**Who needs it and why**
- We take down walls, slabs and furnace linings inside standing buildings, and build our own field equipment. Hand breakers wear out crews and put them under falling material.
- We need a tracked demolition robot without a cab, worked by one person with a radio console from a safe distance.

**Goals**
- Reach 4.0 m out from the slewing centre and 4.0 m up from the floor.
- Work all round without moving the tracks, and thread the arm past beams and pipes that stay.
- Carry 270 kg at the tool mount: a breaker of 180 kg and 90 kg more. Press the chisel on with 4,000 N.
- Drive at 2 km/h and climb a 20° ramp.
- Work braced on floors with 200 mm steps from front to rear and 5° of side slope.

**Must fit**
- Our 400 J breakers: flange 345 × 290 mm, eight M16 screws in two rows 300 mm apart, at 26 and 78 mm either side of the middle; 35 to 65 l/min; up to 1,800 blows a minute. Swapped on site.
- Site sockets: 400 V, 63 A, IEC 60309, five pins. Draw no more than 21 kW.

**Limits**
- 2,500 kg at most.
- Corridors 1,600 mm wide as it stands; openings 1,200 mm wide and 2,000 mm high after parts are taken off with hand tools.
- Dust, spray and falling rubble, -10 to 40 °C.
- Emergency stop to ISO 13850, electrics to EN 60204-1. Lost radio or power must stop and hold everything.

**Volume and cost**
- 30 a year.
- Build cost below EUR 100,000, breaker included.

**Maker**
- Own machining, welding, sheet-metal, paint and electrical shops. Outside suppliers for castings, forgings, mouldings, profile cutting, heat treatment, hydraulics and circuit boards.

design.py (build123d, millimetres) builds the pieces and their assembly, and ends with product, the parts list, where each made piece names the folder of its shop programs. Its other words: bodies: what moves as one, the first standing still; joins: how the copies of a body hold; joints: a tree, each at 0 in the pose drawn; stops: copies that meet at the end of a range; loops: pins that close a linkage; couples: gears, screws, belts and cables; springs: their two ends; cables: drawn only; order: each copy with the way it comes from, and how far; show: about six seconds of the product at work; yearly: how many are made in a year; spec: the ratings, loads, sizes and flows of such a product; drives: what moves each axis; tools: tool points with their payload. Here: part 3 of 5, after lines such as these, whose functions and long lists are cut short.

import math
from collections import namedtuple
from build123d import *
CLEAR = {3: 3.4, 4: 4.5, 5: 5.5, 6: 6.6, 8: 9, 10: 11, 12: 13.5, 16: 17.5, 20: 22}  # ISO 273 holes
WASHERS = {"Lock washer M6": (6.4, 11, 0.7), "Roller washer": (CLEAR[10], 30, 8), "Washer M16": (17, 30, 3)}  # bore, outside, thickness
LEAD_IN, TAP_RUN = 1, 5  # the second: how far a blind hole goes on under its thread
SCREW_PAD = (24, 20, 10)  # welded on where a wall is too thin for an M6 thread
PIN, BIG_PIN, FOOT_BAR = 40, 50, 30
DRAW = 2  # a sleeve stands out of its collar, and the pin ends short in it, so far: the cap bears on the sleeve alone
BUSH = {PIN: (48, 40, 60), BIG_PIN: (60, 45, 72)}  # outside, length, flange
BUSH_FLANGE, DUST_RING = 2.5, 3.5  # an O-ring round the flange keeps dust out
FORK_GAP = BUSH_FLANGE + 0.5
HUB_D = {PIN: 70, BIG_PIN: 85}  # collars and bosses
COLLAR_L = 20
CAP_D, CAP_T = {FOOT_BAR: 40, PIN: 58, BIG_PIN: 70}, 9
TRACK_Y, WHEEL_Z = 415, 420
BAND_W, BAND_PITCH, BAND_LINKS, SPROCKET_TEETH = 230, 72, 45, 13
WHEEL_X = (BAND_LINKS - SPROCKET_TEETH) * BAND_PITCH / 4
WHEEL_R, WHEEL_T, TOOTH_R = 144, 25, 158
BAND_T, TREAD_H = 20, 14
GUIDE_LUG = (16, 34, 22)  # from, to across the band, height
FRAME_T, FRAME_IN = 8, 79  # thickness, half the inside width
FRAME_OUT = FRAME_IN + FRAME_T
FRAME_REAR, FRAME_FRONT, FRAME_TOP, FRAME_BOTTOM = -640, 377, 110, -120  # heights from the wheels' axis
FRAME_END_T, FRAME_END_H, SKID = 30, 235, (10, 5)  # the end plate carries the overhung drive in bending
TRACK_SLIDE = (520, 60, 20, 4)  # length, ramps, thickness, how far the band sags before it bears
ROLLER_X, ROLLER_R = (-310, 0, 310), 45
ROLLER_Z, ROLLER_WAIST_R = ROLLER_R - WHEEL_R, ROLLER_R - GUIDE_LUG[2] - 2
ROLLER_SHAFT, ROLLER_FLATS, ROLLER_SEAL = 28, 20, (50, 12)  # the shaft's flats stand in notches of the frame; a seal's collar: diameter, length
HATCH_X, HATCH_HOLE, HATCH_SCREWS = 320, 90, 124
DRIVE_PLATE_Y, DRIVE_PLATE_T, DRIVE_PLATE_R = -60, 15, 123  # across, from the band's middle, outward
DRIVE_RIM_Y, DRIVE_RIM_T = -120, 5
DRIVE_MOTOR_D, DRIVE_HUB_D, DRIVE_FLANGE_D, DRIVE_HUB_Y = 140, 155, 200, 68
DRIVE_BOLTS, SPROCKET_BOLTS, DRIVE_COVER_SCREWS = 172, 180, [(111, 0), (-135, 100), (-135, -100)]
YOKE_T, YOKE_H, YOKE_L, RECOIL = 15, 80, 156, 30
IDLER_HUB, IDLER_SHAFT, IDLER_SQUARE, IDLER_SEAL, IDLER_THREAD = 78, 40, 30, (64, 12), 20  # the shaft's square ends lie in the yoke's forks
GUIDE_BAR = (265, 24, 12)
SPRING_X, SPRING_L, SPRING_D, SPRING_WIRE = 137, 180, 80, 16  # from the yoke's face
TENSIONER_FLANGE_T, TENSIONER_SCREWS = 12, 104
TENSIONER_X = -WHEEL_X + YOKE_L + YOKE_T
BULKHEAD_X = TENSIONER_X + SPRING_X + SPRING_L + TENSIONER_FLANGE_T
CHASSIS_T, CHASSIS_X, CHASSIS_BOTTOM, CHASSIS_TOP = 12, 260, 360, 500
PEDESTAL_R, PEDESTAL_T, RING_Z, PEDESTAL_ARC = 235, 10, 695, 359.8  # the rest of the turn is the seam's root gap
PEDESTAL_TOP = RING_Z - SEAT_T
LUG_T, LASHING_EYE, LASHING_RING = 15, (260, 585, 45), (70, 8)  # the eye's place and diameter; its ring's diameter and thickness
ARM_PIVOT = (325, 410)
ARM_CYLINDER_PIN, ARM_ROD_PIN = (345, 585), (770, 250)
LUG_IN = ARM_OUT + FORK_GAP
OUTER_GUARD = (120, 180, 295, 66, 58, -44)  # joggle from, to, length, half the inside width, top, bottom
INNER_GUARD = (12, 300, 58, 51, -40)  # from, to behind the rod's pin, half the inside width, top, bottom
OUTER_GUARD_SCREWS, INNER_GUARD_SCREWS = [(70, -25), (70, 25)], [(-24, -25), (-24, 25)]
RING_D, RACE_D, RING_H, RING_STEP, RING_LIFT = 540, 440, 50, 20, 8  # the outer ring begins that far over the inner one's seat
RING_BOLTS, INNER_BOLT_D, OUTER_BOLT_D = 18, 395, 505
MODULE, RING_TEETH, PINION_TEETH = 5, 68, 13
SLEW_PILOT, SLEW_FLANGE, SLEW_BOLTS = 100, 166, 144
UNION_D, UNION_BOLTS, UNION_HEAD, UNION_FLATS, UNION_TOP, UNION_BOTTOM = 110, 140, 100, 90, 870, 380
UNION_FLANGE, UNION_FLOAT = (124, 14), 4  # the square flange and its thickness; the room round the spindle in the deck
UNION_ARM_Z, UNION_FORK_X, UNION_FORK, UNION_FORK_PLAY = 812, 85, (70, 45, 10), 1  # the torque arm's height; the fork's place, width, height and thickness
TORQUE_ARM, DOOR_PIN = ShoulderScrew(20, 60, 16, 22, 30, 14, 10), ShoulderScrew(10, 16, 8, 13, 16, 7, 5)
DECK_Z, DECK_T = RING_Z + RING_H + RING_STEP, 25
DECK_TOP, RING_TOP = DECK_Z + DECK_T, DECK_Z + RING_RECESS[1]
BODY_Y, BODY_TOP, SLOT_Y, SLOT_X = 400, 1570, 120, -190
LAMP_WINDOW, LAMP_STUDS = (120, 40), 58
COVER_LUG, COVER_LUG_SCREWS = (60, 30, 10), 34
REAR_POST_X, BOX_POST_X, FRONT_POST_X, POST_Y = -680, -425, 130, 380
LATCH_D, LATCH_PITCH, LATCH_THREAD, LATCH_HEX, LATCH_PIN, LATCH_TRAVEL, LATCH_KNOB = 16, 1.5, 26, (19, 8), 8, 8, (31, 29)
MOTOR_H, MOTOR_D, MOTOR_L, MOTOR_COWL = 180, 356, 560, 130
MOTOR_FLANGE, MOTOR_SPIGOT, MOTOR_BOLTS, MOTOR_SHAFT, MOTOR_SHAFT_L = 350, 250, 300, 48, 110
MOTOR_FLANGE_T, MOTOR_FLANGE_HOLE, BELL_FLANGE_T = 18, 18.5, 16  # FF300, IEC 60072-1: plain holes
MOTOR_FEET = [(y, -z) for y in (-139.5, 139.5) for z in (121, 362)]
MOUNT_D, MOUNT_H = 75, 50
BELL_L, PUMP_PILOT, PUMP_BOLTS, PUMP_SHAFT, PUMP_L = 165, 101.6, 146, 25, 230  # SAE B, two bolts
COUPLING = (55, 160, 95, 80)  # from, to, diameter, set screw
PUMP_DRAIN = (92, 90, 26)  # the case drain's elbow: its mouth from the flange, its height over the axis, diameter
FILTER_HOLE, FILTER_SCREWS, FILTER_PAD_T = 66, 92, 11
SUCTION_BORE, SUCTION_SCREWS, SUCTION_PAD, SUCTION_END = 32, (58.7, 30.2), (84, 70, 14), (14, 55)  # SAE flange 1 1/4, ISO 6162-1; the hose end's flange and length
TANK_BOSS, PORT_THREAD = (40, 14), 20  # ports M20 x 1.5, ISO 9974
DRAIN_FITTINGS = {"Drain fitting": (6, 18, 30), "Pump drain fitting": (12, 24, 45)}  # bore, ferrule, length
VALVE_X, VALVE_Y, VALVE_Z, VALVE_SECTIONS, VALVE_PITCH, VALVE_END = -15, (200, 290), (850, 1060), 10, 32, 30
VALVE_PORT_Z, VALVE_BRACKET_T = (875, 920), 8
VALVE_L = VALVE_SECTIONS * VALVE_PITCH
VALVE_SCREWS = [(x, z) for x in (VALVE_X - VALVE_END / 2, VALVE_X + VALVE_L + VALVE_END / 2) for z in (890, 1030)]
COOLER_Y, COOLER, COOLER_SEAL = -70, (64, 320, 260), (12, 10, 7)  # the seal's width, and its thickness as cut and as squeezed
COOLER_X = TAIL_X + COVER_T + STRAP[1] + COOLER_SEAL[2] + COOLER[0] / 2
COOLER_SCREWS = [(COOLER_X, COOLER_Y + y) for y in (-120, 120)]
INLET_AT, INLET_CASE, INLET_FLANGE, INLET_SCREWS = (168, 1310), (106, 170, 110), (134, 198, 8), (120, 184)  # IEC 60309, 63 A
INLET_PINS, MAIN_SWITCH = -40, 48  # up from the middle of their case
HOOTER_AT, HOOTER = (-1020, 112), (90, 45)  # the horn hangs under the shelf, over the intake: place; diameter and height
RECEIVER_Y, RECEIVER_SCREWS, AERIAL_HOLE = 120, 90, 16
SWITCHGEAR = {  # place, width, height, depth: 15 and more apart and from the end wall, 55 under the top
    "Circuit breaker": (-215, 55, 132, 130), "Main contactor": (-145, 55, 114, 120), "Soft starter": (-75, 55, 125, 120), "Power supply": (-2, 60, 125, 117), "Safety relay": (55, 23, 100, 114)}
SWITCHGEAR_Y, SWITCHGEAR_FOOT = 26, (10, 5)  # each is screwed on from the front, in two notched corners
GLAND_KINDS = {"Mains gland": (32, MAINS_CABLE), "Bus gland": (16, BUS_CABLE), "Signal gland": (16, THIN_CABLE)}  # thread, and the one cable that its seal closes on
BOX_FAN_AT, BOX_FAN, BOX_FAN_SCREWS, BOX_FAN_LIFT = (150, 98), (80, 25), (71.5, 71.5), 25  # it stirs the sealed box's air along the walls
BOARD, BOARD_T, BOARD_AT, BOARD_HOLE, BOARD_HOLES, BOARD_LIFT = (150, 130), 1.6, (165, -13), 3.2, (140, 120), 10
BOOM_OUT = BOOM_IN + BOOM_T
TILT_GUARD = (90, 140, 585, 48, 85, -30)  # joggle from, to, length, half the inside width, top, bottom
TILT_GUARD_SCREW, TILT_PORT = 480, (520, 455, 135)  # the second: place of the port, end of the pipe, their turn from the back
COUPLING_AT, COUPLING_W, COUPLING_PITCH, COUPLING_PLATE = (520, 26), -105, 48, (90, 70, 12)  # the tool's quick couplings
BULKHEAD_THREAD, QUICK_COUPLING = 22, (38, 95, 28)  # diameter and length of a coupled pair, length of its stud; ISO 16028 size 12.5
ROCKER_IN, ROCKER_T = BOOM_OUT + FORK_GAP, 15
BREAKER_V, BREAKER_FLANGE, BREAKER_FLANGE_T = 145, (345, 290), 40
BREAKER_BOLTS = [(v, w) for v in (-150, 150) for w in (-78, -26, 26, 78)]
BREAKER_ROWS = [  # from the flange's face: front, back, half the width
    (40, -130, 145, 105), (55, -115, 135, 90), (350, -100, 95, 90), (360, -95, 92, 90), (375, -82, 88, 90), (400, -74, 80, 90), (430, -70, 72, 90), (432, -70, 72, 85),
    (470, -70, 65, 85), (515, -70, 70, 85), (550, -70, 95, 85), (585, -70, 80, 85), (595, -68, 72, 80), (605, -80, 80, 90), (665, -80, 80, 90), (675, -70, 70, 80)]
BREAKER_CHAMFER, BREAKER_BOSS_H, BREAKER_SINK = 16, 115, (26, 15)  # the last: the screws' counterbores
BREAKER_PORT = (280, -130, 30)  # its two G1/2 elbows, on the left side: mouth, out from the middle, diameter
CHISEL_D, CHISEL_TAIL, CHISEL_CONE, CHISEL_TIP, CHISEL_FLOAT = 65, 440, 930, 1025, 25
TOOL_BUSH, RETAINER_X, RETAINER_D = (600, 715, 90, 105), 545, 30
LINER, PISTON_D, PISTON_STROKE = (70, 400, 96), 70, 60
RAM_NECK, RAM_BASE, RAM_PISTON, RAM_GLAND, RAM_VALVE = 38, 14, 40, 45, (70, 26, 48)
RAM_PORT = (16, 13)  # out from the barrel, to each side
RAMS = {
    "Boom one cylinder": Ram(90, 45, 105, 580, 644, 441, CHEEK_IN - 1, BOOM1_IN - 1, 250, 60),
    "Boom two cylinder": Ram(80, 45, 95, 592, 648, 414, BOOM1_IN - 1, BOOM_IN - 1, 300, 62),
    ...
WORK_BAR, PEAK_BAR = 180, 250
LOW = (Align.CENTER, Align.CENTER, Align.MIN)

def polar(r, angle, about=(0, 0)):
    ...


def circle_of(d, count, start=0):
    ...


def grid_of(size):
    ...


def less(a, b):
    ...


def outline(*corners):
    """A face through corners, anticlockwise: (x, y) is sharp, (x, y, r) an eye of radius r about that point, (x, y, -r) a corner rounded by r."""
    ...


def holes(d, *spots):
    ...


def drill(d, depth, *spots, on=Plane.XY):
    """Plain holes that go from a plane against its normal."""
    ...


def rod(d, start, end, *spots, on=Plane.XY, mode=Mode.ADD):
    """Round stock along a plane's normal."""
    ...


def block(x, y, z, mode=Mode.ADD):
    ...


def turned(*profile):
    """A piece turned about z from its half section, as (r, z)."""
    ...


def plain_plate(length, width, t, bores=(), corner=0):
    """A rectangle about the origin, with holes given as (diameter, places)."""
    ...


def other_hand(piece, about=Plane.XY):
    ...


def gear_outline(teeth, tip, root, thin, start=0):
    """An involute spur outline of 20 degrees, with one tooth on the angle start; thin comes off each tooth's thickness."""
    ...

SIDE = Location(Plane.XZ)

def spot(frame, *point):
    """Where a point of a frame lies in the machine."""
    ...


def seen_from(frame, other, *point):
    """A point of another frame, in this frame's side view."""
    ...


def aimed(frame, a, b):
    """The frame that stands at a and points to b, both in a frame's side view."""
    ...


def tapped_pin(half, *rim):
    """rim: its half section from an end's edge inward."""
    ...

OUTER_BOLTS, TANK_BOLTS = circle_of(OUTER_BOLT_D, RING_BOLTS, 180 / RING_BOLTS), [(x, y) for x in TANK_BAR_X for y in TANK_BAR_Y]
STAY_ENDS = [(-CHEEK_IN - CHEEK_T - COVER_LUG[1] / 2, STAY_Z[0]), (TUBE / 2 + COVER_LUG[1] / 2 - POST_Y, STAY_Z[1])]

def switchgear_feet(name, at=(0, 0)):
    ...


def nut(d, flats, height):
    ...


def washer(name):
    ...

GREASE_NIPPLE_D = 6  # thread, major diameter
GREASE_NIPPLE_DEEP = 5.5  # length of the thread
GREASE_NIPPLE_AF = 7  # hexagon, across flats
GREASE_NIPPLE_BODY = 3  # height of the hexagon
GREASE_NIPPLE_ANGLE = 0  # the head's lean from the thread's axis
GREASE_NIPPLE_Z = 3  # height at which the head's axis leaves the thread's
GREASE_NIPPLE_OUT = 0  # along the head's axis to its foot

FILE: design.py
GREASE_NIPPLE_HEAD = 6.5  # diameter of the head's bead, which the coupler grips


def make_grease_nipple():
    lean = math.radians(GREASE_NIPPLE_ANGLE)
    along = (math.sin(lean), 0, math.cos(lean))
    with BuildPart() as nipple:
        Cylinder(GREASE_NIPPLE_D / 2, GREASE_NIPPLE_DEEP, align=(Align.CENTER, Align.CENTER, Align.MAX))
        chamfer(nipple.edges().group_by(Axis.Z)[0], 0.6)
        with BuildSketch():
            RegularPolygon(GREASE_NIPPLE_AF / 2, 6, major_radius=False, rotation=30)  # a flat faces +x
        extrude(amount=GREASE_NIPPLE_BODY)
        with BuildSketch(Plane(origin=(0, 0, GREASE_NIPPLE_Z), x_dir=(along[2], 0, -along[0]), z_dir=(0, -1, 0))):  # half the head
            f = GREASE_NIPPLE_OUT
            Polygon((0, 0), (3, 0), (3, f), (2.45, f + 1.4), (2.45, f + 2.8), (GREASE_NIPPLE_HEAD / 2, f + 3.8), (GREASE_NIPPLE_HEAD / 2, f + 4.9), (1.6, f + 7.5), (0, f + 7.5), align=None)
        revolve(axis=Axis((0, 0, GREASE_NIPPLE_Z), along))
        with Locations(Plane(origin=(0, 0, GREASE_NIPPLE_Z), x_dir=(along[2], 0, -along[0]), z_dir=along).offset(GREASE_NIPPLE_OUT + 7.5)):
            Cylinder(1, 1, mode=Mode.SUBTRACT)
            with Locations((0, 0, -0.9)):
                Sphere(0.9)  # the ball that closes it
        with Locations((0, 0, -GREASE_NIPPLE_DEEP)):
            Cylinder(1.25, GREASE_NIPPLE_DEEP + GREASE_NIPPLE_Z, align=(Align.CENTER, Align.CENTER, Align.MIN), mode=Mode.SUBTRACT)
    return nipple.part


def dust_ring(pin):
    with BuildPart() as ring:
        Torus((BUSH[pin][2] + DUST_RING) / 2, DUST_RING / 2)
    return ring.part


def make_dust_ring():
    return dust_ring(PIN)


def make_big_dust_ring():
    return dust_ring(BIG_PIN)


def make_cover_standoff():
    with BuildPart() as post:
        add(nut(8, 13, DRIVE_PLATE_Y - DRIVE_RIM_Y))
        rod(8, -14, DRIVE_PLATE_Y - DRIVE_RIM_Y - 16)
    return post.part


def ballast_rod(length):
    return turned((0, -length), (10, -length), (10, 0), (0, 0))


def make_weld_stud():
    return turned((0, 0), (2.5, 0), (2.5, 12), (0, 12))


def make_board_standoff():
    with BuildPart() as post:
        add(nut(3, 5.5, BOARD_LIFT))
        rod(3, -6, 2)
    return post.part


def make_fan_standoff():
    with BuildPart() as post:
        add(nut(4, 7, BOX_FAN_LIFT))
        rod(4, -8, BOX_FAN_LIFT - 12)
    return post.part


def make_latch_body():
    """Its hexagon seats on z = 0."""
    with BuildPart() as body:
        add(nut(LATCH_PIN + 0.06, *LATCH_HEX))
        add(turned((LATCH_PIN / 2 + 0.03, -LATCH_THREAD), (LATCH_D / 2 - 1, -LATCH_THREAD), (LATCH_D / 2, 1 - LATCH_THREAD), (LATCH_D / 2, 0), (LATCH_PIN / 2 + 0.03, 0)))
    return body.part


def make_latch_plunger():
    tip, pin, low, (d, height) = -LATCH_THREAD - LATCH_TRAVEL, LATCH_PIN / 2, LATCH_HEX[1] + 0.3, LATCH_KNOB
    return turned((0, tip), (pin - 0.6, tip), (pin, tip + 0.6), (pin, low), (0.3 * d, low), (0.3 * d, low + 0.4 * height), (d / 2, low + 0.6 * height), (d / 2, low + 0.75 * height), (0.25 * d, low + height), (0, low + height))


# ---------------------------------------------------------------- Bought: cylinders, along x from the rear pin


def ram_eye(x, half, toward):
    rod(HUB_D[PIN], -half, half, (x, 0))
    block(sorted((x, x + toward * RAM_NECK)), (-22, 22), (-22, 22))


def ram_barrel(name):
    ram, front, (valve_l, valve_h, valve_w) = RAMS[name], RAMS[name].front, RAM_VALVE
    with BuildPart() as barrel:
        rod(ram.tube, RAM_NECK, front, on=Plane.YZ)
        chamfer(barrel.edges().filter_by(GeomType.CIRCLE), 3)
        rod(ram.tube + 3, front - 16, front - 4, on=Plane.YZ)  # the screwed gland
        ram_eye(0, ram.base_eye, 1)
        with Locations(Rot(-ram.valve_turn, 0, 0)):  # load-holding valve with both G3/8 ports, and its pipes to both ends
            block((ram.valve_at, ram.valve_at + valve_l), (ram.bore / 2, ram.tube / 2 + valve_h), (-valve_w / 2, valve_w / 2))
            rod(12, RAM_NECK + RAM_BASE, front - RAM_GLAND, (ram.tube / 2 + 4, 0), on=Plane.YZ)
        if name == "Tilt cylinder":  # a plugged port and a pipe that show under the guard, and bosses for the guard
            port, pipe, turn = TILT_PORT
            with Locations(Rot(turn, 0, 0)):
                rod(26, -ram.tube / 2 - 9, 0, (port, 0), on=Plane.XZ)
                rod(12, -ram.tube / 2 - 9, -ram.tube / 2 - 3, (port, 0), on=Plane.XZ, mode=Mode.SUBTRACT)
                rod(14, RAM_NECK + RAM_BASE, pipe, (ram.tube / 2 + 5, 0), on=Plane.YZ)
            rod(24, -TILT_GUARD[3], TILT_GUARD[3], (TILT_GUARD_SCREW, 0))
            for side in (1, -1):
                drill(8, 12, (TILT_GUARD_SCREW, 0), on=Plane(origin=(0, 0, side * TILT_GUARD[3]), x_dir=(1, 0, 0), z_dir=(0, 0, side)))
        if name == "Stabilizer cylinder":  # a pad for the guard
            block((55, 85), (0, OUTER_GUARD[4]), (-35, 35))
            drill(6, 12, *OUTER_GUARD_SCREWS, on=Plane.XZ.offset(-OUTER_GUARD[4]).reverse())
        rod(ram.bore, RAM_NECK + RAM_BASE - 2, front - RAM_GLAND + 2, on=Plane.YZ, mode=Mode.SUBTRACT)
        rod(ram.rod + 0.1, front - RAM_GLAND, front, on=Plane.YZ, mode=Mode.SUBTRACT)
        rod(PIN, -ram.base_eye, ram.base_eye, mode=Mode.SUBTRACT)
    return barrel.part


def ram_rod(name):
    """From the rod's pin backward."""
    ram = RAMS[name]
    tail = RAM_NECK + RAM_BASE - ram.closed
    with BuildPart() as piece:
        rod(ram.bore - 0.1, tail, tail + RAM_PISTON, on=Plane.YZ)
        rod(ram.rod, tail, -RAM_NECK, on=Plane.YZ)
    return piece.part


def ram_head(name):
    ram = RAMS[name]
    with BuildPart() as head:
        ram_eye(0, ram.rod_eye, -1)
        if name == "Stabilizer cylinder":  # a pad for the guard
            block((-36, -INNER_GUARD[0]), (0, INNER_GUARD[3]), (-35, 35))
            drill(6, 12, *INNER_GUARD_SCREWS, on=Plane.XZ.offset(-INNER_GUARD[3]).reverse())
        rod(PIN, -ram.rod_eye, ram.rod_eye, mode=Mode.SUBTRACT)
    return head.part


# ---------------------------------------------------------------- Bought: tracks


def band_place(run):
    """The frame on the band's inner face, that far along the pitch line from the top of the sprocket: x along the band, y outward."""
    bow, straight = SPROCKET_TEETH * BAND_PITCH / 2, 2 * WHEEL_X
    half, run = divmod(run, bow + straight)
    return Rot(0, 0, 180 * half) * Pos(WHEEL_X, 0) * Rot(0, 0, -180 * min(run / bow, 1)) * Pos(max(run - bow, 0), WHEEL_R)


def make_track_band():
    """Each pocket takes a tooth of the sprocket, which drives the steel core ahead of it."""
    inner, outer, height = GUIDE_LUG
    with BuildPart() as tread:  # a slanted bar from the middle to one edge
        with BuildSketch(Plane.XZ.offset(8 - BAND_T)):
            Polygon((-10, 3), (34, 3), (32, 30), (16, 62), (16, BAND_W / 2), (-26, BAND_W / 2), (-26, 62), align=None)
        extrude(amount=-TREAD_H - 7)
    with BuildPart() as guide:
        with BuildSketch(Plane.XY.offset(inner)):
            Polygon((-16, 4), (-7, -height), (7, -height), (16, 4), align=None)
        extrude(amount=outer - inner)
    pocket = Box(46, 2 * (TOOTH_R - WHEEL_R + 2), WHEEL_T + 4)
    links = [k * BAND_PITCH for k in range(BAND_LINKS)]
    with BuildPart() as band:
        with BuildSketch():
            SlotCenterToCenter(2 * WHEEL_X, 2 * (WHEEL_R + BAND_T))
            SlotCenterToCenter(2 * WHEEL_X, 2 * WHEEL_R, mode=Mode.SUBTRACT)
        extrude(amount=BAND_W / 2, both=True)
        add([band_place(run + shift) * bar for shift, bar in ((0, tread.part), (BAND_PITCH / 2, other_hand(tread.part))) for run in links]
            + [band_place(run + BAND_PITCH / 2) * Pos(0, 0, shift) * guide.part for shift in (0, -inner - outer) for run in links])
        add([band_place(run) * pocket for run in links], mode=Mode.SUBTRACT)
    return band.part


def make_roller():
    """Its oil, bushes and face seals are left out"""
    bore, half, waist, (seal, length) = ROLLER_SHAFT / 2 + 0.05, FRAME_IN - FORK_GAP, GUIDE_LUG[1] + 4, ROLLER_SEAL
    end = [(bore, FRAME_IN - length - 0.1), (seal / 2 + 0.5, FRAME_IN - length - 0.1), (seal / 2 + 0.5, half), (ROLLER_R - 2, half), (ROLLER_R, half - 2), (ROLLER_R, waist), (ROLLER_WAIST_R, waist)]
    return turned(*[(r, -z) for r, z in end], *end[::-1])

def make_roller_axle():
    """Its ends stop short in the frame's walls, so that the bolts clamp these on the seals' collars."""
    r, half, (seal, length) = ROLLER_SHAFT / 2, FRAME_OUT - 1, ROLLER_SEAL
    with BuildPart() as axle:
        add(tapped_pin(half, (r - LEAD_IN, half), (r, half - LEAD_IN), (r, FRAME_IN), (seal / 2, FRAME_IN), (seal / 2, FRAME_IN - length), (r, FRAME_IN - length)))
        with GridLocations(ROLLER_FLATS + 10, 0, 2, 1):
            with Locations(*[(0, 0, s * (FRAME_IN + FRAME_T / 2)) for s in (-1, 1)]):
                Box(10, ROLLER_SHAFT, FRAME_T, mode=Mode.SUBTRACT)
    return axle.part


def make_idler():
    """Its oil, bushes and face seals are left out"""
    seal, length = IDLER_SEAL
    with BuildPart() as wheel:
        with BuildSketch():
            Circle(WHEEL_R)
            holes(50, *circle_of(180, 6))
        extrude(amount=WHEEL_T / 2, both=True)
        rod(IDLER_HUB, -BOOM_OUT, BOOM_OUT)
        rod(IDLER_SHAFT + 0.1, -BOOM_OUT, BOOM_OUT, mode=Mode.SUBTRACT)
        for s in (-1, 1):
            rod(seal + 1, *sorted((s * ROCKER_IN, s * (ROCKER_IN - length - 0.1))), mode=Mode.SUBTRACT)
    return wheel.part


def make_idler_axle():
    seal, length = IDLER_SEAL
    with BuildPart() as axle:
        rod(IDLER_SHAFT, -ROCKER_IN, ROCKER_IN)
        for s in (-1, 1):
            rod(seal, *sorted((s * ROCKER_IN, s * (ROCKER_IN - length))))
            with Locations((0, 0, s * (ROCKER_IN + YOKE_T / 2))):
                Box(IDLER_SQUARE, IDLER_SQUARE, YOKE_T)
            drill(CLEAR[8], IDLER_SQUARE, (0, s * (ROCKER_IN + YOKE_T / 2)), on=Plane.YZ.offset(IDLER_SQUARE / 2))
    return axle.part


def make_travel_motor():
    """Along z, outward from the band's middle."""
    face = DRIVE_PLATE_Y + DRIVE_PLATE_T
    with BuildPart() as motor:
        rod(DRIVE_MOTOR_D, DRIVE_RIM_Y + 4, face)
        rod(DRIVE_FLANGE_D, face, face + 16)
        rod(110, face + 16, 40)  # the spindle that carries the hub's bearings
        drill(12, 16, *circle_of(DRIVE_BOLTS, 8, 22.5), on=Plane.XY.offset(face + 16))
    return motor.part


def make_travel_hub():
    back = DRIVE_PLATE_Y + DRIVE_PLATE_T + 16.1
    with BuildPart() as hub:
        rod(DRIVE_HUB_D, back, DRIVE_HUB_Y)
        chamfer(hub.edges().group_by(Axis.Z)[-1], 4)
        rod(DRIVE_FLANGE_D, back + 2, -WHEEL_T / 2)
        rod(110.1, back, 40.1, mode=Mode.SUBTRACT)
        drill(10, 16, *circle_of(SPROCKET_BOLTS, 8), on=Plane.XY.offset(-WHEEL_T / 2))
        face = Plane.XY.offset(DRIVE_HUB_Y)
        drill(DRIVE_HUB_D - 24, 2, (0, 0), on=face)  # the end cover, with its screws and oil plug
        drill(16, 6, *circle_of(84, 6, 30), on=face)
        drill(26, 6, (0, 0), on=face)
    return hub.part


def tensioner_flange(start):
    with BuildPart() as flange:
        with BuildSketch(Plane.YZ.offset(start)):
            add(outline((TENSIONER_SCREWS / 2, 0, 14), (0, 0, YOKE_H / 2), (-TENSIONER_SCREWS / 2, 0, 14), (0, 0, YOKE_H / 2)))
        extrude(amount=TENSIONER_FLANGE_T)
    return flange.part


def make_tensioner_cylinder():
    """Along x from the yoke: grease cylinder, spring plate, stop sleeve, tie rod and its nut."""
    seat = SPRING_X + SPRING_L
    with BuildPart() as piece:
        add(tensioner_flange(0))
        for d, start, end in [(60, 0, SPRING_X), (SPRING_D + 4, SPRING_X - 12, SPRING_X), (44, SPRING_X, seat - RECOIL), (30, SPRING_X, seat + 32), (46, seat + TENSIONER_FLANGE_T, seat + 32)]:
            rod(d, start, end, on=Plane.YZ)
        rod(14, -44, 44, (-HATCH_X - TENSIONER_X, 0), on=Plane.XZ)  # grease valve
        drill(CLEAR[10], TENSIONER_FLANGE_T, *circle_of(TENSIONER_SCREWS, 2), on=Plane.YZ.offset(TENSIONER_FLANGE_T))
    return piece.part


def make_tensioner_seat():
    face = Plane.YZ.offset(SPRING_X + SPRING_L + TENSIONER_FLANGE_T)
    with BuildPart() as seat:
        add(tensioner_flange(SPRING_X + SPRING_L))
        drill(30.2, TENSIONER_FLANGE_T, (0, 0), on=face)
        drill(10, TENSIONER_FLANGE_T, *circle_of(TENSIONER_SCREWS, 2), on=face)
    return seat.part


def make_recoil_spring():
    """The room of its six coils, which are 210 long when free"""
    return turned((SPRING_D / 2 - SPRING_WIRE, 0), (SPRING_D / 2, 0), (SPRING_D / 2, SPRING_L), (SPRING_D / 2 - SPRING_WIRE, SPRING_L))


# ---------------------------------------------------------------- Bought: slew gear

RACE_NIPPLE = Plane(origin=(*polar(RING_D / 2, -80), 34), z_dir=(*polar(1, -80), 0))  # between two bolts, at the height of the balls


def make_slew_inner_ring():
    r, pitch = RACE_D / 2, MODULE * RING_TEETH / 2
    with BuildPart() as ring:
        add(turned((0, 0), (r, 0), (r, 26), (r + 8, 26), (r + 8, 42), (r, 42), (r, RING_H), (0, RING_H)))
        extrude(gear_outline(RING_TEETH, pitch + 1.25 * MODULE, pitch - 0.7 * MODULE, -0.3), amount=RING_H, dir=(0, 0, 1), mode=Mode.SUBTRACT)
        drill(CLEAR[16], RING_H, *circle_of(INNER_BOLT_D, RING_BOLTS), on=Plane.XY.offset(RING_H))
    return ring.part


def make_slew_outer_ring():
    r, top = RACE_D / 2 + 0.1, RING_TOP - RING_Z
    with BuildPart() as ring:
        add(turned((r, RING_LIFT), (RING_D / 2, RING_LIFT), (RING_D / 2, top - 0.5), (RING_D / 2 - 0.5, top), (r, top), (r, 42.1), (r + 8, 42.1), (r + 8, 25.9), (r, 25.9)))
        drill(CLEAR[16], top, *OUTER_BOLTS, on=Plane.XY.offset(top))
        drill(6, 10, (0, 0), on=RACE_NIPPLE)
    return ring.part


def make_grease_line_end():
    """It seats on z = 0, and its hose leaves along x."""
    with BuildPart() as elbow:
        rod(6, -8, 0)
        with BuildSketch():
            RegularPolygon(5.5, 6, major_radius=False, rotation=30)
        extrude(amount=18)
        rod(9, 0, 22, (0, 12), on=Plane.YZ)
    return elbow.part


def make_slew_drive():
    """It stands on z = 0: planetary stage, brake and orbital motor."""
    with BuildPart() as drive:
        for d, start, end in [(SLEW_PILOT - 0.04, -DECK_T, 0), (120, 0, 150), (104, 150, 200)]:
            rod(d, start, end)
        with BuildSketch():
            RectangleRounded(SLEW_FLANGE * 0.78, SLEW_FLANGE * 0.78, 14)
        extrude(amount=16)
        with BuildSketch(Plane.XY.offset(200)):
            RectangleRounded(90, 90, 16)
        extrude(amount=100)
        drill(CLEAR[12], 16, *circle_of(SLEW_BOLTS, 4, 45), on=Plane.XY.offset(16))
        rod(45.1, -DECK_T, 120, mode=Mode.SUBTRACT)
        rod(60, 100, 120, mode=Mode.SUBTRACT)
    return drive.part


def make_slew_pinion():
    bottom, pitch = RING_Z + 4 - DECK_TOP, MODULE * PINION_TEETH / 2
    with BuildPart() as pinion:
        extrude(Pos(0, 0, bottom) * gear_outline(PINION_TEETH, pitch + MODULE, pitch - 1.25 * MODULE, 0.3, 180), amount=RING_H, dir=(0, 0, 1))
        rod(45, bottom + RING_H, 119.9)
        rod(59, 100.1, 119.9)
    return pinion.part


def make_union_housing():
    (width, t), seat = UNION_FLANGE, Plane.XY.offset(CHASSIS_TOP - CHASSIS_T)
    with BuildPart() as housing:
        rod(UNION_D, UNION_BOTTOM, 660)
        with BuildSketch(seat):
            RectangleRounded(width, width, 12)
        extrude(amount=-t)
        drill(CLEAR[10], t, *circle_of(UNION_BOLTS, 4, 45), on=seat)
        rod(70.1, 470, 660, mode=Mode.SUBTRACT)
        rod(84, 470, 485, mode=Mode.SUBTRACT)
    return housing.part


def make_union_spindle():
    with BuildPart() as spindle:
        for d, start, end in [(83, 470.1, 484.9), (70, 484.9, 760), (UNION_HEAD, 760, UNION_TOP), (36, UNION_TOP, UNION_TOP + 30)]:  # the last is the encoder
            rod(d, start, end)
        block((-UNION_FLATS / 2, UNION_FLATS / 2), (-UNION_HEAD, UNION_HEAD), (0, BODY_TOP), Mode.INTERSECT)
        drill(TORQUE_ARM.thread, TORQUE_ARM.reach + TAP_RUN, (0, UNION_ARM_Z), on=Plane.YZ.offset(UNION_FLATS / 2))
    return spindle.part


# ---------------------------------------------------------------- Bought: power unit, along z from the motor's flange

MOTOR_FOOT_T = 22
MOTOR_KEY, PUMP_KEY = (14, 27.5), (8, 15.5)  # width, reach from the axis


def make_motor_housing():
    back = MOTOR_COWL - MOTOR_L
    with BuildPart() as housing:
        with BuildSketch(Plane.XY.offset(-70)):
            Circle(MOTOR_D * 0.42)
            with PolarLocations(MOTOR_D * 0.45, 15, -8, 210):
                Rectangle(MOTOR_D * 0.1, 6)
        extrude(amount=back + 70)
        for d, start, end in [(MOTOR_SPIGOT + 10, -70, 0), (MOTOR_FLANGE, -MOTOR_FLANGE_T, 0), (MOTOR_SPIGOT, 0, 5)]:
            rod(d, start, end)
        block((-170, 170), (-MOTOR_H, MOTOR_FOOT_T - MOTOR_H), (-395, -88))
        block((-100, 100), (-MOTOR_H, -100), (-395, -88))
        block((-80, 80), (130, 255), (-250, -90))  # terminal box
        drill(MOTOR_FLANGE_HOLE, MOTOR_FLANGE_T, *circle_of(MOTOR_BOLTS, 4, 45))
        drill(14.5, MOTOR_FOOT_T, *MOTOR_FEET, on=Plane.XZ.offset(MOTOR_H))
        rod(MOTOR_SHAFT + 0.1, back, 5, mode=Mode.SUBTRACT)
        rod(220.2, -350.1, -109.9, mode=Mode.SUBTRACT)  # the rotor's room
    return housing.part


def make_motor_cowl():
    with BuildPart() as cowl:
        rod(MOTOR_D, -MOTOR_L, MOTOR_COWL - MOTOR_L)
        fillet(cowl.edges().group_by(Axis.Z)[0], 18)
        rod(MOTOR_D - 16, 3 - MOTOR_L + 8, MOTOR_COWL - MOTOR_L, mode=Mode.SUBTRACT)
        with BuildSketch(Plane.XY.offset(-MOTOR_L)):
            with PolarLocations(95, 24):
                SlotOverall(90, 8)
        extrude(amount=12, mode=Mode.SUBTRACT)
    return cowl.part


def make_motor_rotor():
    with BuildPart() as rotor:
        rod(MOTOR_SHAFT, 30 - MOTOR_L, MOTOR_SHAFT_L)
        rod(220, -350, -110)
        block((-MOTOR_KEY[0] / 2, MOTOR_KEY[0] / 2), (0, MOTOR_KEY[1]), (15, MOTOR_SHAFT_L - 5))
        with Locations((0, 0, 60 - MOTOR_L)):
            with PolarLocations(80, 7):
                Box(130, 3, 50)  # fan
    return rotor.part


def make_coupling():
    start, end, d, set_screw = COUPLING
    with BuildPart() as coupling:
        rod(d, start, end)
        for bore, (width, reach), span in [(MOTOR_SHAFT, MOTOR_KEY, (start, MOTOR_SHAFT_L + 1)), (PUMP_SHAFT, PUMP_KEY, (MOTOR_SHAFT_L + 8, end))]:
            rod(bore + 0.04, *span, mode=Mode.SUBTRACT)
            block((-width / 2 - 0.02, width / 2 + 0.02), (0, reach + 0.3), span, Mode.SUBTRACT)
        drill(8, d / 2, (0, set_screw), on=Plane.YZ.offset(d / 2))
    return coupling.part


def make_bell_housing():
    with BuildPart() as bell:
        add(turned((MOTOR_SPIGOT / 2 + 0.03, 0), (MOTOR_FLANGE / 2, 0), (MOTOR_FLANGE / 2, BELL_FLANGE_T), (133, BELL_FLANGE_T), (90, BELL_L - 20), (90, BELL_L), (PUMP_PILOT / 2 + 0.03, BELL_L),
                   (PUMP_PILOT / 2 + 0.03, BELL_L - 20), (82, BELL_L - 20), (MOTOR_SPIGOT / 2 + 0.03, 8)))
        drill(CLEAR[16], BELL_FLANGE_T, *circle_of(MOTOR_BOLTS, 4, 45), on=Plane.XY.offset(BELL_FLANGE_T))
        drill(12, 20, *circle_of(PUMP_BOLTS, 2), on=Plane.XY.offset(BELL_L))
    return bell.part


def make_pump():
    """From its flange."""
    with BuildPart() as pump:
        rod(PUMP_PILOT, -4, 40)
        with BuildSketch():
            add(outline((PUMP_BOLTS / 2, 0, 16), (0, 0, 62), (-PUMP_BOLTS / 2, 0, 16), (0, 0, 62)))
            holes(CLEAR[12], *circle_of(PUMP_BOLTS, 2))
        extrude(amount=16)
        with BuildSketch(Plane.XY.offset(60)):
            RectangleRounded(124, 150, 30)
        extrude(amount=PUMP_L - 60)
        rod(100, 16, 60)
        block((-30, 30), (75, 110), (130, 215))  # load-sensing and power control
        block((-26, 26), (-186, -75), (110, 162))  # suction elbow
        mouth, height, d = PUMP_DRAIN
        block((-d / 2, d / 2), (75, height + d / 2), (mouth, mouth + 32))  # the case drain's elbow, DN12
        rod(PUMP_SHAFT + 0.1, -4, 150, mode=Mode.SUBTRACT)
        rod(84, 80, 150, mode=Mode.SUBTRACT)
    return pump.part


def make_pump_shaft():
    with BuildPart() as shaft:
        rod(PUMP_SHAFT, -45, 149.9)
        rod(83, 80.1, 149.9)  # the cylinder barrel
        block((-PUMP_KEY[0] / 2, PUMP_KEY[0] / 2), (0, PUMP_KEY[1]), (-42, -10))
    return shaft.part


def make_motor_mount():
    with BuildPart() as mount:
        rod(MOUNT_D, 0, MOUNT_H)
        rod(12, -DECK_T, 0)
        drill(12, 14, (0, 0), on=Plane.XY.offset(MOUNT_H))
    return mount.part


# ---------------------------------------------------------------- Bought: oil and electrics


def make_valve_block():
    with BuildPart() as valves:
        block((VALVE_X - VALVE_END, VALVE_X + VALVE_L + VALVE_END), VALVE_Y, VALVE_Z)
        for k in range(VALVE_SECTIONS):  # a bus-driven actuator on each spool
            x = VALVE_X + k * VALVE_PITCH
            block((x + 1.5, x + VALVE_PITCH - 1.5), (VALVE_Y[0] + 10, VALVE_Y[1] - 10), (VALVE_Z[1], VALVE_Z[1] + 90))
        rod(22, -VALVE_Y[0], 8 - VALVE_Y[0], *[(VALVE_X + (k + 0.5) * VALVE_PITCH, z) for k in range(VALVE_SECTIONS) for z in VALVE_PORT_Z], on=Plane.XZ)
        rod(22, VALVE_Z[1], VALVE_Z[1] + 55, (VALVE_X + VALVE_L + VALVE_END / 2, sum(VALVE_Y) / 2))  # pressure sensor
        rod(8, -VALVE_Y[1], 16 - VALVE_Y[1], *VALVE_SCREWS, on=Plane.XZ, mode=Mode.SUBTRACT)
    return valves.part


def make_return_filter():
    with BuildPart() as piece:
        add(turned((0, -210), (FILTER_HOLE / 2 - 1, -210), (FILTER_HOLE / 2 - 1, 0), (36, 0), (36, 62), (40, 62), (40, 78), (34, 84), (0, 84)))
        with BuildSketch():
            add(outline((0, FILTER_SCREWS / 2, 11), (0, 0, 40), (0, -FILTER_SCREWS / 2, 11), (0, 0, 40)))
            holes(CLEAR[8], *circle_of(FILTER_SCREWS, 2, 90))
        extrude(amount=10)
        rod(36, -50, 0, (0, 38), on=Plane.YZ)  # inlet
    return piece.part


def make_suction_hose_end():
    flange, length = SUCTION_END
    with BuildPart() as end:
        add(plain_plate(SUCTION_PAD[0] - 4, SUCTION_PAD[1] - 2, flange, [(CLEAR[10], grid_of(SUCTION_SCREWS))], corner=12))
        rod(48, flange, length)  # the crimped ferrule
        rod(SUCTION_BORE - 2, 0, length, mode=Mode.SUBTRACT)
    return end.part


def drain_fitting(name):
    bore, ferrule, length = DRAIN_FITTINGS[name]
    with BuildPart() as fitting:
        add(nut(bore, 27, 10))
        add(turned((bore / 2, -14), (PORT_THREAD / 2, -14), (PORT_THREAD / 2, 0), (ferrule / 2, 0), (ferrule / 2, length), (bore / 2, length)))
    return fitting.part


def make_drain_plug():
    with BuildPart() as plug:
        add(turned((0, -14), (PORT_THREAD / 2, -14), (PORT_THREAD / 2, 0), (12.5, 0), (12.5, 4), (0, 4)))
        with BuildSketch(Plane.XY.offset(4)):
            RegularPolygon(5, 6, major_radius=False)
        extrude(amount=-7.5, mode=Mode.SUBTRACT)
    return plug.part


def make_breather():
    return turned((0, -12), (10, -12), (10, 0), (16, 0), (16, 10), (28, 12), (28, 42), (22, 48), (0, 48))


def make_level_sensor():
    return turned((0, -180), (7, -180), (7, -12), (10, -12), (10, 0), (16, 0), (16, 12), (10, 12), (10, 30), (0, 30))


def make_oil_cooler():
    """It stands on z = 0, with its fan toward +x."""
    depth, width, height = COOLER
    with BuildPart() as cooler:
        Box(depth, width, height, align=LOW)
        with BuildSketch(Plane.YZ):  # air ways between the oil passages
            with Locations((0, height / 2)):
                with GridLocations(0, 18, 1, 12):
                    Rectangle(width - 70, 10)
        extrude(amount=depth / 2, both=True, mode=Mode.SUBTRACT)
        with BuildSketch(Plane.YZ.offset(depth / 2)):  # the fan in its ring
            with Locations((0, height / 2)):
                Circle(118)
                Circle(112, mode=Mode.SUBTRACT)
                Circle(42)
                with PolarLocations(76, 5):
                    Rectangle(76, 24)
        extrude(amount=55)
        drill(8, 14, *[less(s, (COOLER_X, COOLER_Y)) for s in COOLER_SCREWS], on=Plane.XY.reverse())
    return cooler.part


def switchgear(name):
    (_, width, height, depth), (notch, foot) = SWITCHGEAR[name], SWITCHGEAR_FOOT
    with BuildPart() as case:
        Box(width, height, depth * 0.7, align=LOW)
        Box(width, height * 0.55, depth, align=LOW)
        with Locations(*[(*at, foot) for at in switchgear_feet(name)]):
            Box(notch, notch, depth, align=LOW, mode=Mode.SUBTRACT)
        drill(CLEAR[4], foot, *switchgear_feet(name), on=Plane.XY.offset(foot))
    return case.part


def make_box_fan():
    """Frame and rotor as one"""
    size, depth = BOX_FAN
    with BuildPart() as fan:
        with BuildSketch():
            RectangleRounded(size, size, 4)
            holes(size - 4, (0, 0))
            holes(CLEAR[4], *grid_of(BOX_FAN_SCREWS))
            Circle(17)
            with PolarLocations(size / 3 + 1, 7):
                Rectangle(size / 3 - 4, 4)
        extrude(amount=depth)
    return fan.part


def cable_gland(kind):
    """It seats on z = 0, with its seal drawn up on the cable."""
    thread, cable = GLAND_KINDS[kind]
    with BuildPart() as gland:
        add(turned((cable / 2, -12), (thread / 2, -12), (thread / 2, 0), (thread / 2 + 1, 0), (thread / 2 + 1, 18), (cable / 2 + 2, 25), (cable / 2, 25)))
        add(nut(thread, thread + 4, 6))
    return gland.part


def make_mains_inlet():
    """Its flange lies on z = 0. The sealed case behind it holds the pins' terminals and the main switch's contacts."""
    width, height, depth = INLET_CASE
    with BuildPart() as inlet:
        add(plain_plate(*INLET_FLANGE, [(CLEAR[5], grid_of(INLET_SCREWS))], corner=6))
        with BuildSketch():
            RectangleRounded(width, height, 8)
        extrude(amount=-depth)
        rod(36, -depth - 25, -depth, (0, MAIN_SWITCH))  # its gland, M32
        with Locations((0, INLET_PINS)):
            Cylinder(38, 75, align=LOW)
        rod(68, 15, 75, (0, INLET_PINS), mode=Mode.SUBTRACT)
        rod(8, 15, 62, *[(x, y + INLET_PINS) for x, y in circle_of(36, 5, 90)])
        for d, start, end in ((8.1, -22, INLET_FLANGE[2]), (30.2, -42.1, -21.9)):  # the switch's shaft and cam
            rod(d, start, end, (0, MAIN_SWITCH), mode=Mode.SUBTRACT)
    return inlet.part


def make_main_switch():
    """Its handle, with a hole for a padlock."""
    with BuildPart() as handle:
        for d, start, end in ((30, -42 - INLET_FLANGE[2], -22 - INLET_FLANGE[2]), (8, -30, 1), (66, 0.5, 12)):
            rod(d, start, end)
        with BuildSketch(Plane.XY.offset(12)):
            SlotOverall(64, 16, rotation=90)
        extrude(amount=24)
        drill(9, 16, (18, 24), on=Plane.YZ.offset(8))
    return handle.part


def make_stop_button():
    return turned((0, -47), (11, -47), (11, 0), (14.75, 0), (14.75, 11), (9, 11), (9, 20), (20, 20), (20, 30), (17, 36), (10, 39), (0, 39))


def make_reset_button():
    return turned((0, -47), (11, -47), (11, 0), (14.75, 0), (14.75, 11), (12, 11), (11, 10), (0, 10))


def make_warning_light():
    return turned((0, -47), (11, -47), (11, 0), (30, 0), (30, 10), (28, 20), (21, 27), (10, 30), (0, 30))


def make_horn():
    """Its stud goes into z = 0."""
    d, height = HOOTER
    return turned((0, -12), (4, -12), (4, 0), (14, 0), (22, 12), (d / 2, 16), (d / 2, height - 10), (d / 2 - 8, height - 8), (12, height - 8), (12, height - 4), (d / 2 - 12, height - 3), (d / 2 - 12, height), (0, height))


def make_radio_receiver():
    with BuildPart() as receiver:
        with BuildSketch():
            RectangleRounded(120, 80, 8)
        extrude(amount=-40)
        rod(AERIAL_HOLE - 2, 0, 30)
        drill(6, 16, *circle_of(RECEIVER_SCREWS, 2))
    return receiver.part


def make_work_lamp():
    """Its flange lies behind the cover, on z = 0."""
    with BuildPart() as lamp:
        with BuildSketch():
            RectangleRounded(LAMP_WINDOW[0] - 1, LAMP_WINDOW[1] - 1, 4)
        extrude(amount=1)
        extrude(lamp.faces().sort_by(Axis.Z)[0], amount=30)
        with BuildSketch():
            RectangleRounded(LAMP_WINDOW[0] + 4, LAMP_STUDS + 14, 12)
            holes(CLEAR[5], *circle_of(LAMP_STUDS, 2, 90))
        extrude(amount=-3)
    return lamp.part


# ---------------------------------------------------------------- Bought: breaker, along x from its flange


def make_breaker_body():
    c, (length, width) = BREAKER_CHAMFER, BREAKER_FLANGE
    section = lambda x, front, back, half, c: Face(Wire.make_polygon(
        [(x, front, c - half), (x, front + c, -half), (x, back - c, -half), (x, back, c - half), (x, back, half - c), (x, back - c, half), (x, front + c, half), (x, front, half - c)]))
    with BuildPart() as body:
        loft([section(x, inset - length / 2, length / 2 - inset, width / 2 - inset, 14) for x, inset in ((0, 0), (BREAKER_FLANGE_T - 10, 0), (BREAKER_FLANGE_T, 10))], ruled=True)
        loft([section(*row, c) for row in BREAKER_ROWS], ruled=True)
        for side in (1, -1):
            top = outline((125, -50, -12), (155, -45, -30), (215, 30, -20), (180, 65, -30), (125, 80, -10))  # the accumulator's cover, with its blends
            loft([Pos(0, 0, side * w) * Face(top.outer_wire().offset_2d(out)) for w, out in ((80, 26), (90, 26), (94, 16), (BREAKER_BOSS_H - 4, 5), (BREAKER_BOSS_H, 0.5))], ruled=True)
            block((0, 16), (-50, 50), sorted((side * 118, side * width)), Mode.SUBTRACT)  # reliefs in the flange's sides
            block((0, BREAKER_FLANGE_T), (-50, 50), sorted((side * 135, side * width)), Mode.SUBTRACT)
        drill(CLEAR[16], BREAKER_FLANGE_T, *BREAKER_BOLTS, on=Plane.YZ.offset(BREAKER_FLANGE_T))
        rod(BREAKER_SINK[0], BREAKER_FLANGE_T - BREAKER_SINK[1], 2 * BREAKER_FLANGE_T, *BREAKER_BOLTS, on=Plane.YZ, mode=Mode.SUBTRACT)
        mouth, out, d = BREAKER_PORT
        for v in (-COUPLING_PITCH / 2, COUPLING_PITCH / 2):
            rod(d - 4, out, -80, (mouth + 40, v))
            rod(d, mouth, mouth + 58, (v, out), on=Plane.YZ)
        for d, start, end in [(LINER[2], *LINER[:2]), (CHISEL_D - 10, LINER[1], CHISEL_TAIL), (CHISEL_D + 0.4, CHISEL_TAIL, TOOL_BUSH[0]), (TOOL_BUSH[2], *TOOL_BUSH[:2])]:
            rod(d, start, end, on=Plane.YZ, mode=Mode.SUBTRACT)
        rod(RETAINER_D, -70, 70, (RETAINER_X, CHISEL_D / 2 + 5), mode=Mode.SUBTRACT)
    return body.part


def make_quick_coupling():
    """Plug and socket, coupled; the plug's shoulder lies on z = 0."""
    (d, length, stud), thread = QUICK_COUPLING, BULKHEAD_THREAD / 2
    with BuildPart() as pair:
        add(turned((5, -stud), (thread, -stud), (thread, 0), (13, 0), (13, 25), (d / 2, 25), (d / 2, 60), (16, 62), (16, length - 12), (12, length - 10), (12, length), (5, length)))
        add(nut(BULKHEAD_THREAD, 32, 14))
    return pair.part


def make_breaker_liner():
    with BuildPart() as liner:
        rod(LINER[2], *LINER[:2], on=Plane.YZ)
        rod(PISTON_D + 0.1, LINER[0] + 40, LINER[1] - 30, on=Plane.YZ, mode=Mode.SUBTRACT)
        rod(PISTON_D - 19.9, LINER[0] + 40, LINER[1], on=Plane.YZ, mode=Mode.SUBTRACT)
    return liner.part


def make_breaker_piston():
    with BuildPart() as piston:
        rod(PISTON_D, LINER[0] + 40 + PISTON_STROKE, LINER[1] - 30, on=Plane.YZ)
        rod(PISTON_D - 20, LINER[1] - 30, CHISEL_TAIL, on=Plane.YZ)
    return piston.part


def make_tool_bush():
    start, end, seat, collar = TOOL_BUSH
    nose = BREAKER_ROWS[-1][0]
    return turned((CHISEL_D / 2 + 0.2, start), (seat / 2, start), (seat / 2, nose), (collar / 2, nose), (collar / 2, end - 6), (collar / 2 - 6, end), (CHISEL_D / 2 + 0.2, end))


def make_retainer_bar():
    return turned((0, -70), (RETAINER_D / 2, -70), (RETAINER_D / 2, 70), (0, 70))


def make_chisel():
    with BuildPart() as chisel:
        rod(CHISEL_D, CHISEL_TAIL, CHISEL_CONE, on=Plane.YZ)
        with Locations(Plane.YZ.offset(CHISEL_CONE)):
            Cone(CHISEL_D / 2, 2, CHISEL_TIP - CHISEL_CONE, align=LOW)
        with BuildSketch():  # the retainer's flat
            with Locations((RETAINER_X - CHISEL_FLOAT / 2, CHISEL_D / 2 + 5)):
                SlotCenterToCenter(CHISEL_FLOAT, RETAINER_D + 0.1)
        extrude(amount=CHISEL_D, both=True, mode=Mode.SUBTRACT)
    return chisel.part


# ---------------------------------------------------------------- Where each copy goes, in the order of assembly

PLACES, BODIES, JOINS, ORDER, JOINTS, LOOPS, DRIVES, COUPLES, STOPS, SPRINGS = {}, {"chassis": []}, [], [], [], [], [], [], [], []
UP, DOWN, FORWARD, BACK, LEFT, RIGHT = (0, 0, 1), (0, 0, -1), (1, 0, 0), (-1, 0, 0), (0, 1, 0), (0, -1, 0)
FLIP = Rot(180, 0, 0)


def way(frame, direction=UP):
    return tuple(round(v, 6) for v in Vector(spot(frame, *direction)) - frame.position)


def facing(point, normal, x_dir=None):
    return Location(Plane(origin=point, z_dir=normal, x_dir=x_dir))


class Stage:
    """A unit that is built on a bench of its own, or, without a name, the machine itself."""

    def __init__(self, name, body):
        self.name, self.body, self.steps = name, body, [] if name else ORDER

    def place(self, piece, place, body=None):
        PLACES.setdefault(piece, []).append(place)
        copy = f"{piece}-{len(PLACES[piece])}"
        BODIES.setdefault(body or self.body, []).append(copy)
        return copy

    def put(self, piece, place, come=None, travel=150, body=None, **joins):
        """One copy; it comes along its own z unless told otherwise. joins: weld=[copies], press=[copies]."""
        copy = self.place(piece, place, body)
        self.steps.append({"put": [copy], "from": come or way(place), "travel": travel})
        JOINS.extend([copy, other, kind] for kind, others in joins.items() for other in others)
        return copy

    def unit(self, parts, come, travel=300):
        """The parts of one bought unit, as (piece, place, body)."""
        copies = [self.place(*part) for part in parts]
        self.steps.append({"put": copies, "from": come, "travel": travel})
        return copies

    def screws(self, piece, frame, spots, body=None, deep=0):
        """Like screws in one face, which may lie deep in a hollow."""
        return self.unit([(piece, frame * Pos(*s), body) for s in spots], way(frame), int(piece.rpartition("x")[2]) + 5 + deep)

    def washed(self, piece, washer, frame, spots, body=None):
        """Like screws, each on a washer."""
        self.unit([(washer, frame * Pos(*s), body) for s in spots], way(frame), 15)
        self.screws(piece, frame * Pos(0, 0, WASHERS[washer][2]), spots, body)

    def round_corner(self, *moves):
        """The last step's way is not straight: these are its moves, from its place outward."""
        self.steps[-1] = {"put": self.steps[-1]["put"], "path": moves}

    def fit(self, stage, come, travel=400):
        ORDER.insert(next((k for k, step in enumerate(ORDER) if "group" not in step), len(ORDER)), {"group": stage.name, "steps": stage.steps})
        self.steps.append({"put": ["@" + stage.name], "from": come, "travel": travel})


def both_sides(frame, at, half):
    """Two places at that distance from the middle, each looking outward: right, then left."""
    return [frame * Pos(*at, half), frame * Pos(*at, -half) * FLIP]


def outward(s, x, y, z, t):
    """For a level plate on the right (-1) or left (1) side, whose own y points outward: on the right it is turned over."""
    return Pos(x, y, z) if s > 0 else Pos(x, -y, z + t) * FLIP


def side_places(frame, inside, t):
    """The same for a flat plate, which is not turned over."""
    return [frame * Pos(0, 0, inside), frame * Pos(0, 0, -inside - t)]


def weld_collars(stage, sides, frame, inside, *spots, piece="Collar"):
    for at in spots:
        for side, place in zip(sides, both_sides(frame, at, inside)):
            stage.put(piece, place, travel=40, weld=[side])


def press_bushes(stage, tube, frame, at, half, pin=PIN):
    for place in both_sides(frame, at, half):
        stage.put({PIN: "Bush", BIG_PIN: "Big bush"}[pin], place, travel=60, press=[tube])


def weld_bosses(stage, sides, frame, *bosses):
    """Each is (piece, place, direction of its grease nipple)."""
    return [(stage.put(piece, frame * Pos(*at) * Rot(0, 0, turn), travel=200, weld=sides), frame * Pos(*at) * Rot(0, 0, turn)) for piece, at, turn in bosses]


def finish_bosses(stage, bosses, halves, pin=PIN):
    """Bushes, dust rings, and the nipple that fills the room between the bushes with grease."""
    for (tube, place), half in zip(bosses, halves):
        press_bushes(stage, tube, place, (0, 0), half, pin)
        for side in both_sides(place, (0, 0), half + FORK_GAP / 2):
            stage.put({PIN: "Dust ring", BIG_PIN: "Big dust ring"}[pin], side, travel=10)
        stage.put("Grease nipple", place * Location(Plane.YZ.offset(HUB_D[pin] / 2)), travel=12)


def collar_at(place):
    return next(f"{name}-{k}" for name, places in PLACES.items() if name.lower().endswith("collar") for k, known in enumerate(places, 1) if (known.position - place.position).length < 0.1)


def screw_cap(stage, piece, place, body):
    stage.put(piece, place, travel=15, body=body)
    stage.screws("Sunk screw M10x30", place, [(0, 0, CAP_T)], body)


def pin_up(stage, piece, frame, at, inside, body, pin=PIN, lowered=False, cap=None):
    """A pin with its two sleeves and caps; body is the one with the collars. Each screw draws its sleeve into a press fit."""
    stage.put(piece, frame * Pos(*at), travel=2 * (inside + COLLAR_L) + 25, body=body)
    if lowered:  # between the track's frame and the lug
        stage.round_corner(way(frame, (0, 0, 2 * (inside + COLLAR_L))), (0, 0, 400))
    for place in both_sides(frame, at, inside):
        stage.put({PIN: "Taper sleeve", BIG_PIN: "Big taper sleeve"}[pin], place * Pos(0, 0, DRAW), travel=40, body=body, press=[collar_at(place)])
        screw_cap(stage, cap or {PIN: "Pin cap", BIG_PIN: "Big pin cap"}[pin], place * Pos(0, 0, DRAW + COLLAR_L), body)


EARTHS = {}  # the top of each earth screw, looking outward


def earth_point(stage, name, place, wall):
    """A pad that is masked from paint, and the screw and serrated washer for one wire's ring terminal; the terminal is left out"""
    stage.put("Screw pad", place, travel=15, weld=[wall])
    stage.washed("Screw M6x8", "Lock washer M6", place * Pos(0, 0, SCREW_PAD[2]), [(0, 0)])
    EARTHS[name] = place * Pos(0, 0, SCREW_PAD[2] + WASHERS["Lock washer M6"][2] + 6)


def hinge(name, on, moves, frame, at=(0, 0), limits=None, **more):
    JOINTS.append({"name": name, "type": "hinge", "on": on, "moves": moves, "at": spot(frame, *at), "axis": way(frame), **({"range": list(limits)} if limits else {}), **more})


def slide(name, on, moves, frame, limits, **more):
    JOINTS.append({"name": name, "type": "slide", "on": on, "moves": moves, "at": spot(frame, 0, 0), "axis": way(frame, FORWARD), "range": list(limits), **more})


class Actuator:
    """A cylinder between two pins, each given as (body, frame, place), with its joints."""

    def __init__(self, kind, name, base, tip):
        self.kind, self.name, self.ram = kind, name, RAMS[kind]
        end = seen_from(base[1], tip[1], *tip[2])
        self.frame, self.length = aimed(base[1], base[2], end), math.dist(base[2], end)
        self.tip, self.barrel, self.rod = self.frame * Pos(self.length, 0), f"{name} barrel", f"{name} rod"
        out = self.length - self.ram.closed
        hinge(f"{name} swing", base[0], self.barrel, self.frame)
        slide(f"{name} stroke", self.barrel, self.rod, self.frame * Pos(self.ram.closed, 0), (-out, self.ram.stroke - out))
        LOOPS.append({"between": [self.rod, tip[0]], "at": spot(self.tip, 0, 0), "axis": way(self.tip)})

    def put(self, stage, come, travel=400):
        self.copies = stage.unit([(f"{self.kind} barrel", self.frame, self.barrel), (f"{self.kind} rod", self.tip, self.rod), (f"{self.kind} eye", self.tip, self.rod)], come, travel)
        JOINS.append([*self.copies[1:], "weld"])  # by the cylinder's maker

    def port(self, side, before=0):
        """One of the valve's two ports, or the place that far before it."""
        return spot(self.frame * Rot(-self.ram.valve_turn, 0, 0), self.ram.valve_at - before, self.ram.tube / 2 + RAM_PORT[0], side * RAM_PORT[1])

    def drive(self, joint, pivot, speed, pulls=False, gearing=1):
        """Torque in the lifting direction, from the piston's area and the lever as drawn. It changes along the stroke, and the brake is the load-holding valve"""
        area = math.pi / 4 * (self.ram.bore**2 - pulls * self.ram.rod**2)
        per_bar = area / 10 * abs(seen_from(self.frame, pivot, 0, 0)[1]) / 1000 * gearing * 0.92
        DRIVES.append({"joint": joint, "by": self.copies[:2], "rated": round(per_bar * WORK_BAR, -2), "peak": round(per_bar * PEAK_BAR, -2), "speed": speed, "brake": True})


machine = Stage(None, "chassis")
ENDS = {"front": Location(), "rear": Rot(0, 0, 180)}
SIDES = {"right": -1, "left": 1}
TRACKS = {side: SIDE * Pos(0, WHEEL_Z, -s * TRACK_Y) for side, s in SIDES.items()}  # upright

STAY_FACE = Location(Plane.YZ.offset(FRONT_POST_X))
STAY_LUGS = [STAY_FACE * Pos(*at, -COVER_LUG[2]) * Rot(0, 0, 90) for at in STAY_ENDS]
VALVE_BACK = SIDE * Pos(0, 0, -VALVE_Y[1] - VALVE_BRACKET_T)
OUTWARD = {"right": TRACKS["right"], "left": TRACKS["left"] * FLIP}  # z outward


def build_chassis():
    """Here and in all weldments the seams are MAG welds, dressed flush inside the forks, and collars, bosses and the slew ring's seats are machined afterward.
    The boxes of booms and arms are closed by unbroken fillets of 6 on their ledges."""
    frames = {}
    for side, s in SIDES.items():
        unit, out = Stage(f"{side} track frame", "chassis"), OUTWARD[side]
        shell = unit.put(f"{side.title()} track frame", TRACKS[side], UP)
        wall = unit.put("Frame wall", side_places(TRACKS[side], FRAME_IN, FRAME_T)[s < 0], (0, -s, 0), weld=[shell])
        length, width, t = GUIDE_BAR
        for y in (-YOKE_H / 2 - 0.5 - t / 2, YOKE_H / 2 + 0.5 + t / 2):
            for z, plate in ((-1, wall), (1, shell)):
                unit.put("Guide bar", out * Pos(FRAME_REAR + 15 + length / 2, y, z * (FRAME_IN - width / 2)) * Rot(90, 0, 0) * Pos(0, 0, -t / 2), BACK, 320, weld=[plate])
        unit.put("Bulkhead", out * Location(Plane.ZY.offset(-BULKHEAD_X - CHASSIS_T)), DOWN, 250, weld=[shell, wall])
        end = unit.put("Frame end", facing((FRAME_FRONT + FRAME_END_T * (s < 0), s * TRACK_Y, WHEEL_Z), (s, 0, 0), (0, s, 0)), FORWARD, weld=[shell, wall])
        plate = unit.put("Drive plate", out * Pos(WHEEL_X, 0, DRIVE_PLATE_Y), FORWARD, weld=[end])
        unit.put("Drive rim", out * Pos(WHEEL_X, 0, DRIVE_RIM_Y), FORWARD, 320, weld=[plate, end])
        unit.put("Skid bar", side_places(TRACKS[side], FRAME_OUT, SKID[1])[s > 0], (0, s, 0), 20, weld=[shell])
        unit.put("Track slide", TRACKS[side] * Pos(0, 0, -TRACK_SLIDE[2] / 2), UP, 20, weld=[shell])
        frames[side] = unit, wall
    top = machine.put("Chassis top", Pos(0, 0, CHASSIS_TOP - CHASSIS_T))
    middle = (CHASSIS_TOP + CHASSIS_BOTTOM) / 2
    webs = [machine.put("Chassis web", place, DOWN, weld=[top]) for place in side_places(SIDE * Pos(0, middle), LUG_IN, CHASSIS_T)]
    walls = [machine.put("Chassis wall", end * Pos(CHASSIS_X - CHASSIS_T, 0, middle) * Location(Plane.YZ), weld=[top, *webs]) for end in ENDS.values()]
    belly = machine.put("Chassis belly", Pos(0, 0, CHASSIS_BOTTOM), DOWN, weld=walls)
    tube = machine.put("Pedestal", Pos(0, 0, CHASSIS_TOP) * Rot(0, 0, 90), weld=[top])
    machine.put("Ring seat", Pos(0, 0, PEDESTAL_TOP), weld=[tube])
    for end, wall in zip(ENDS.values(), walls):
        lugs = [machine.put("Stabilizer lug", place, way(end, FORWARD), weld=[wall, top, tube]) for place in side_places(end * SIDE, LUG_IN, LUG_T)]
        weld_collars(machine, lugs, end * SIDE, LUG_IN, ARM_PIVOT, piece="Big collar")
        weld_collars(machine, lugs, end * SIDE, LUG_IN, ARM_CYLINDER_PIN)
        weld_collars(machine, lugs, end * SIDE, LUG_IN + LUG_T, LASHING_EYE[:2], piece="Lashing ring")
    for side, (unit, wall) in frames.items():
        machine.fit(unit, (0, SIDES[side], 0))
        JOINS.extend([wall, other, "weld"] for other in (top, belly, *walls))
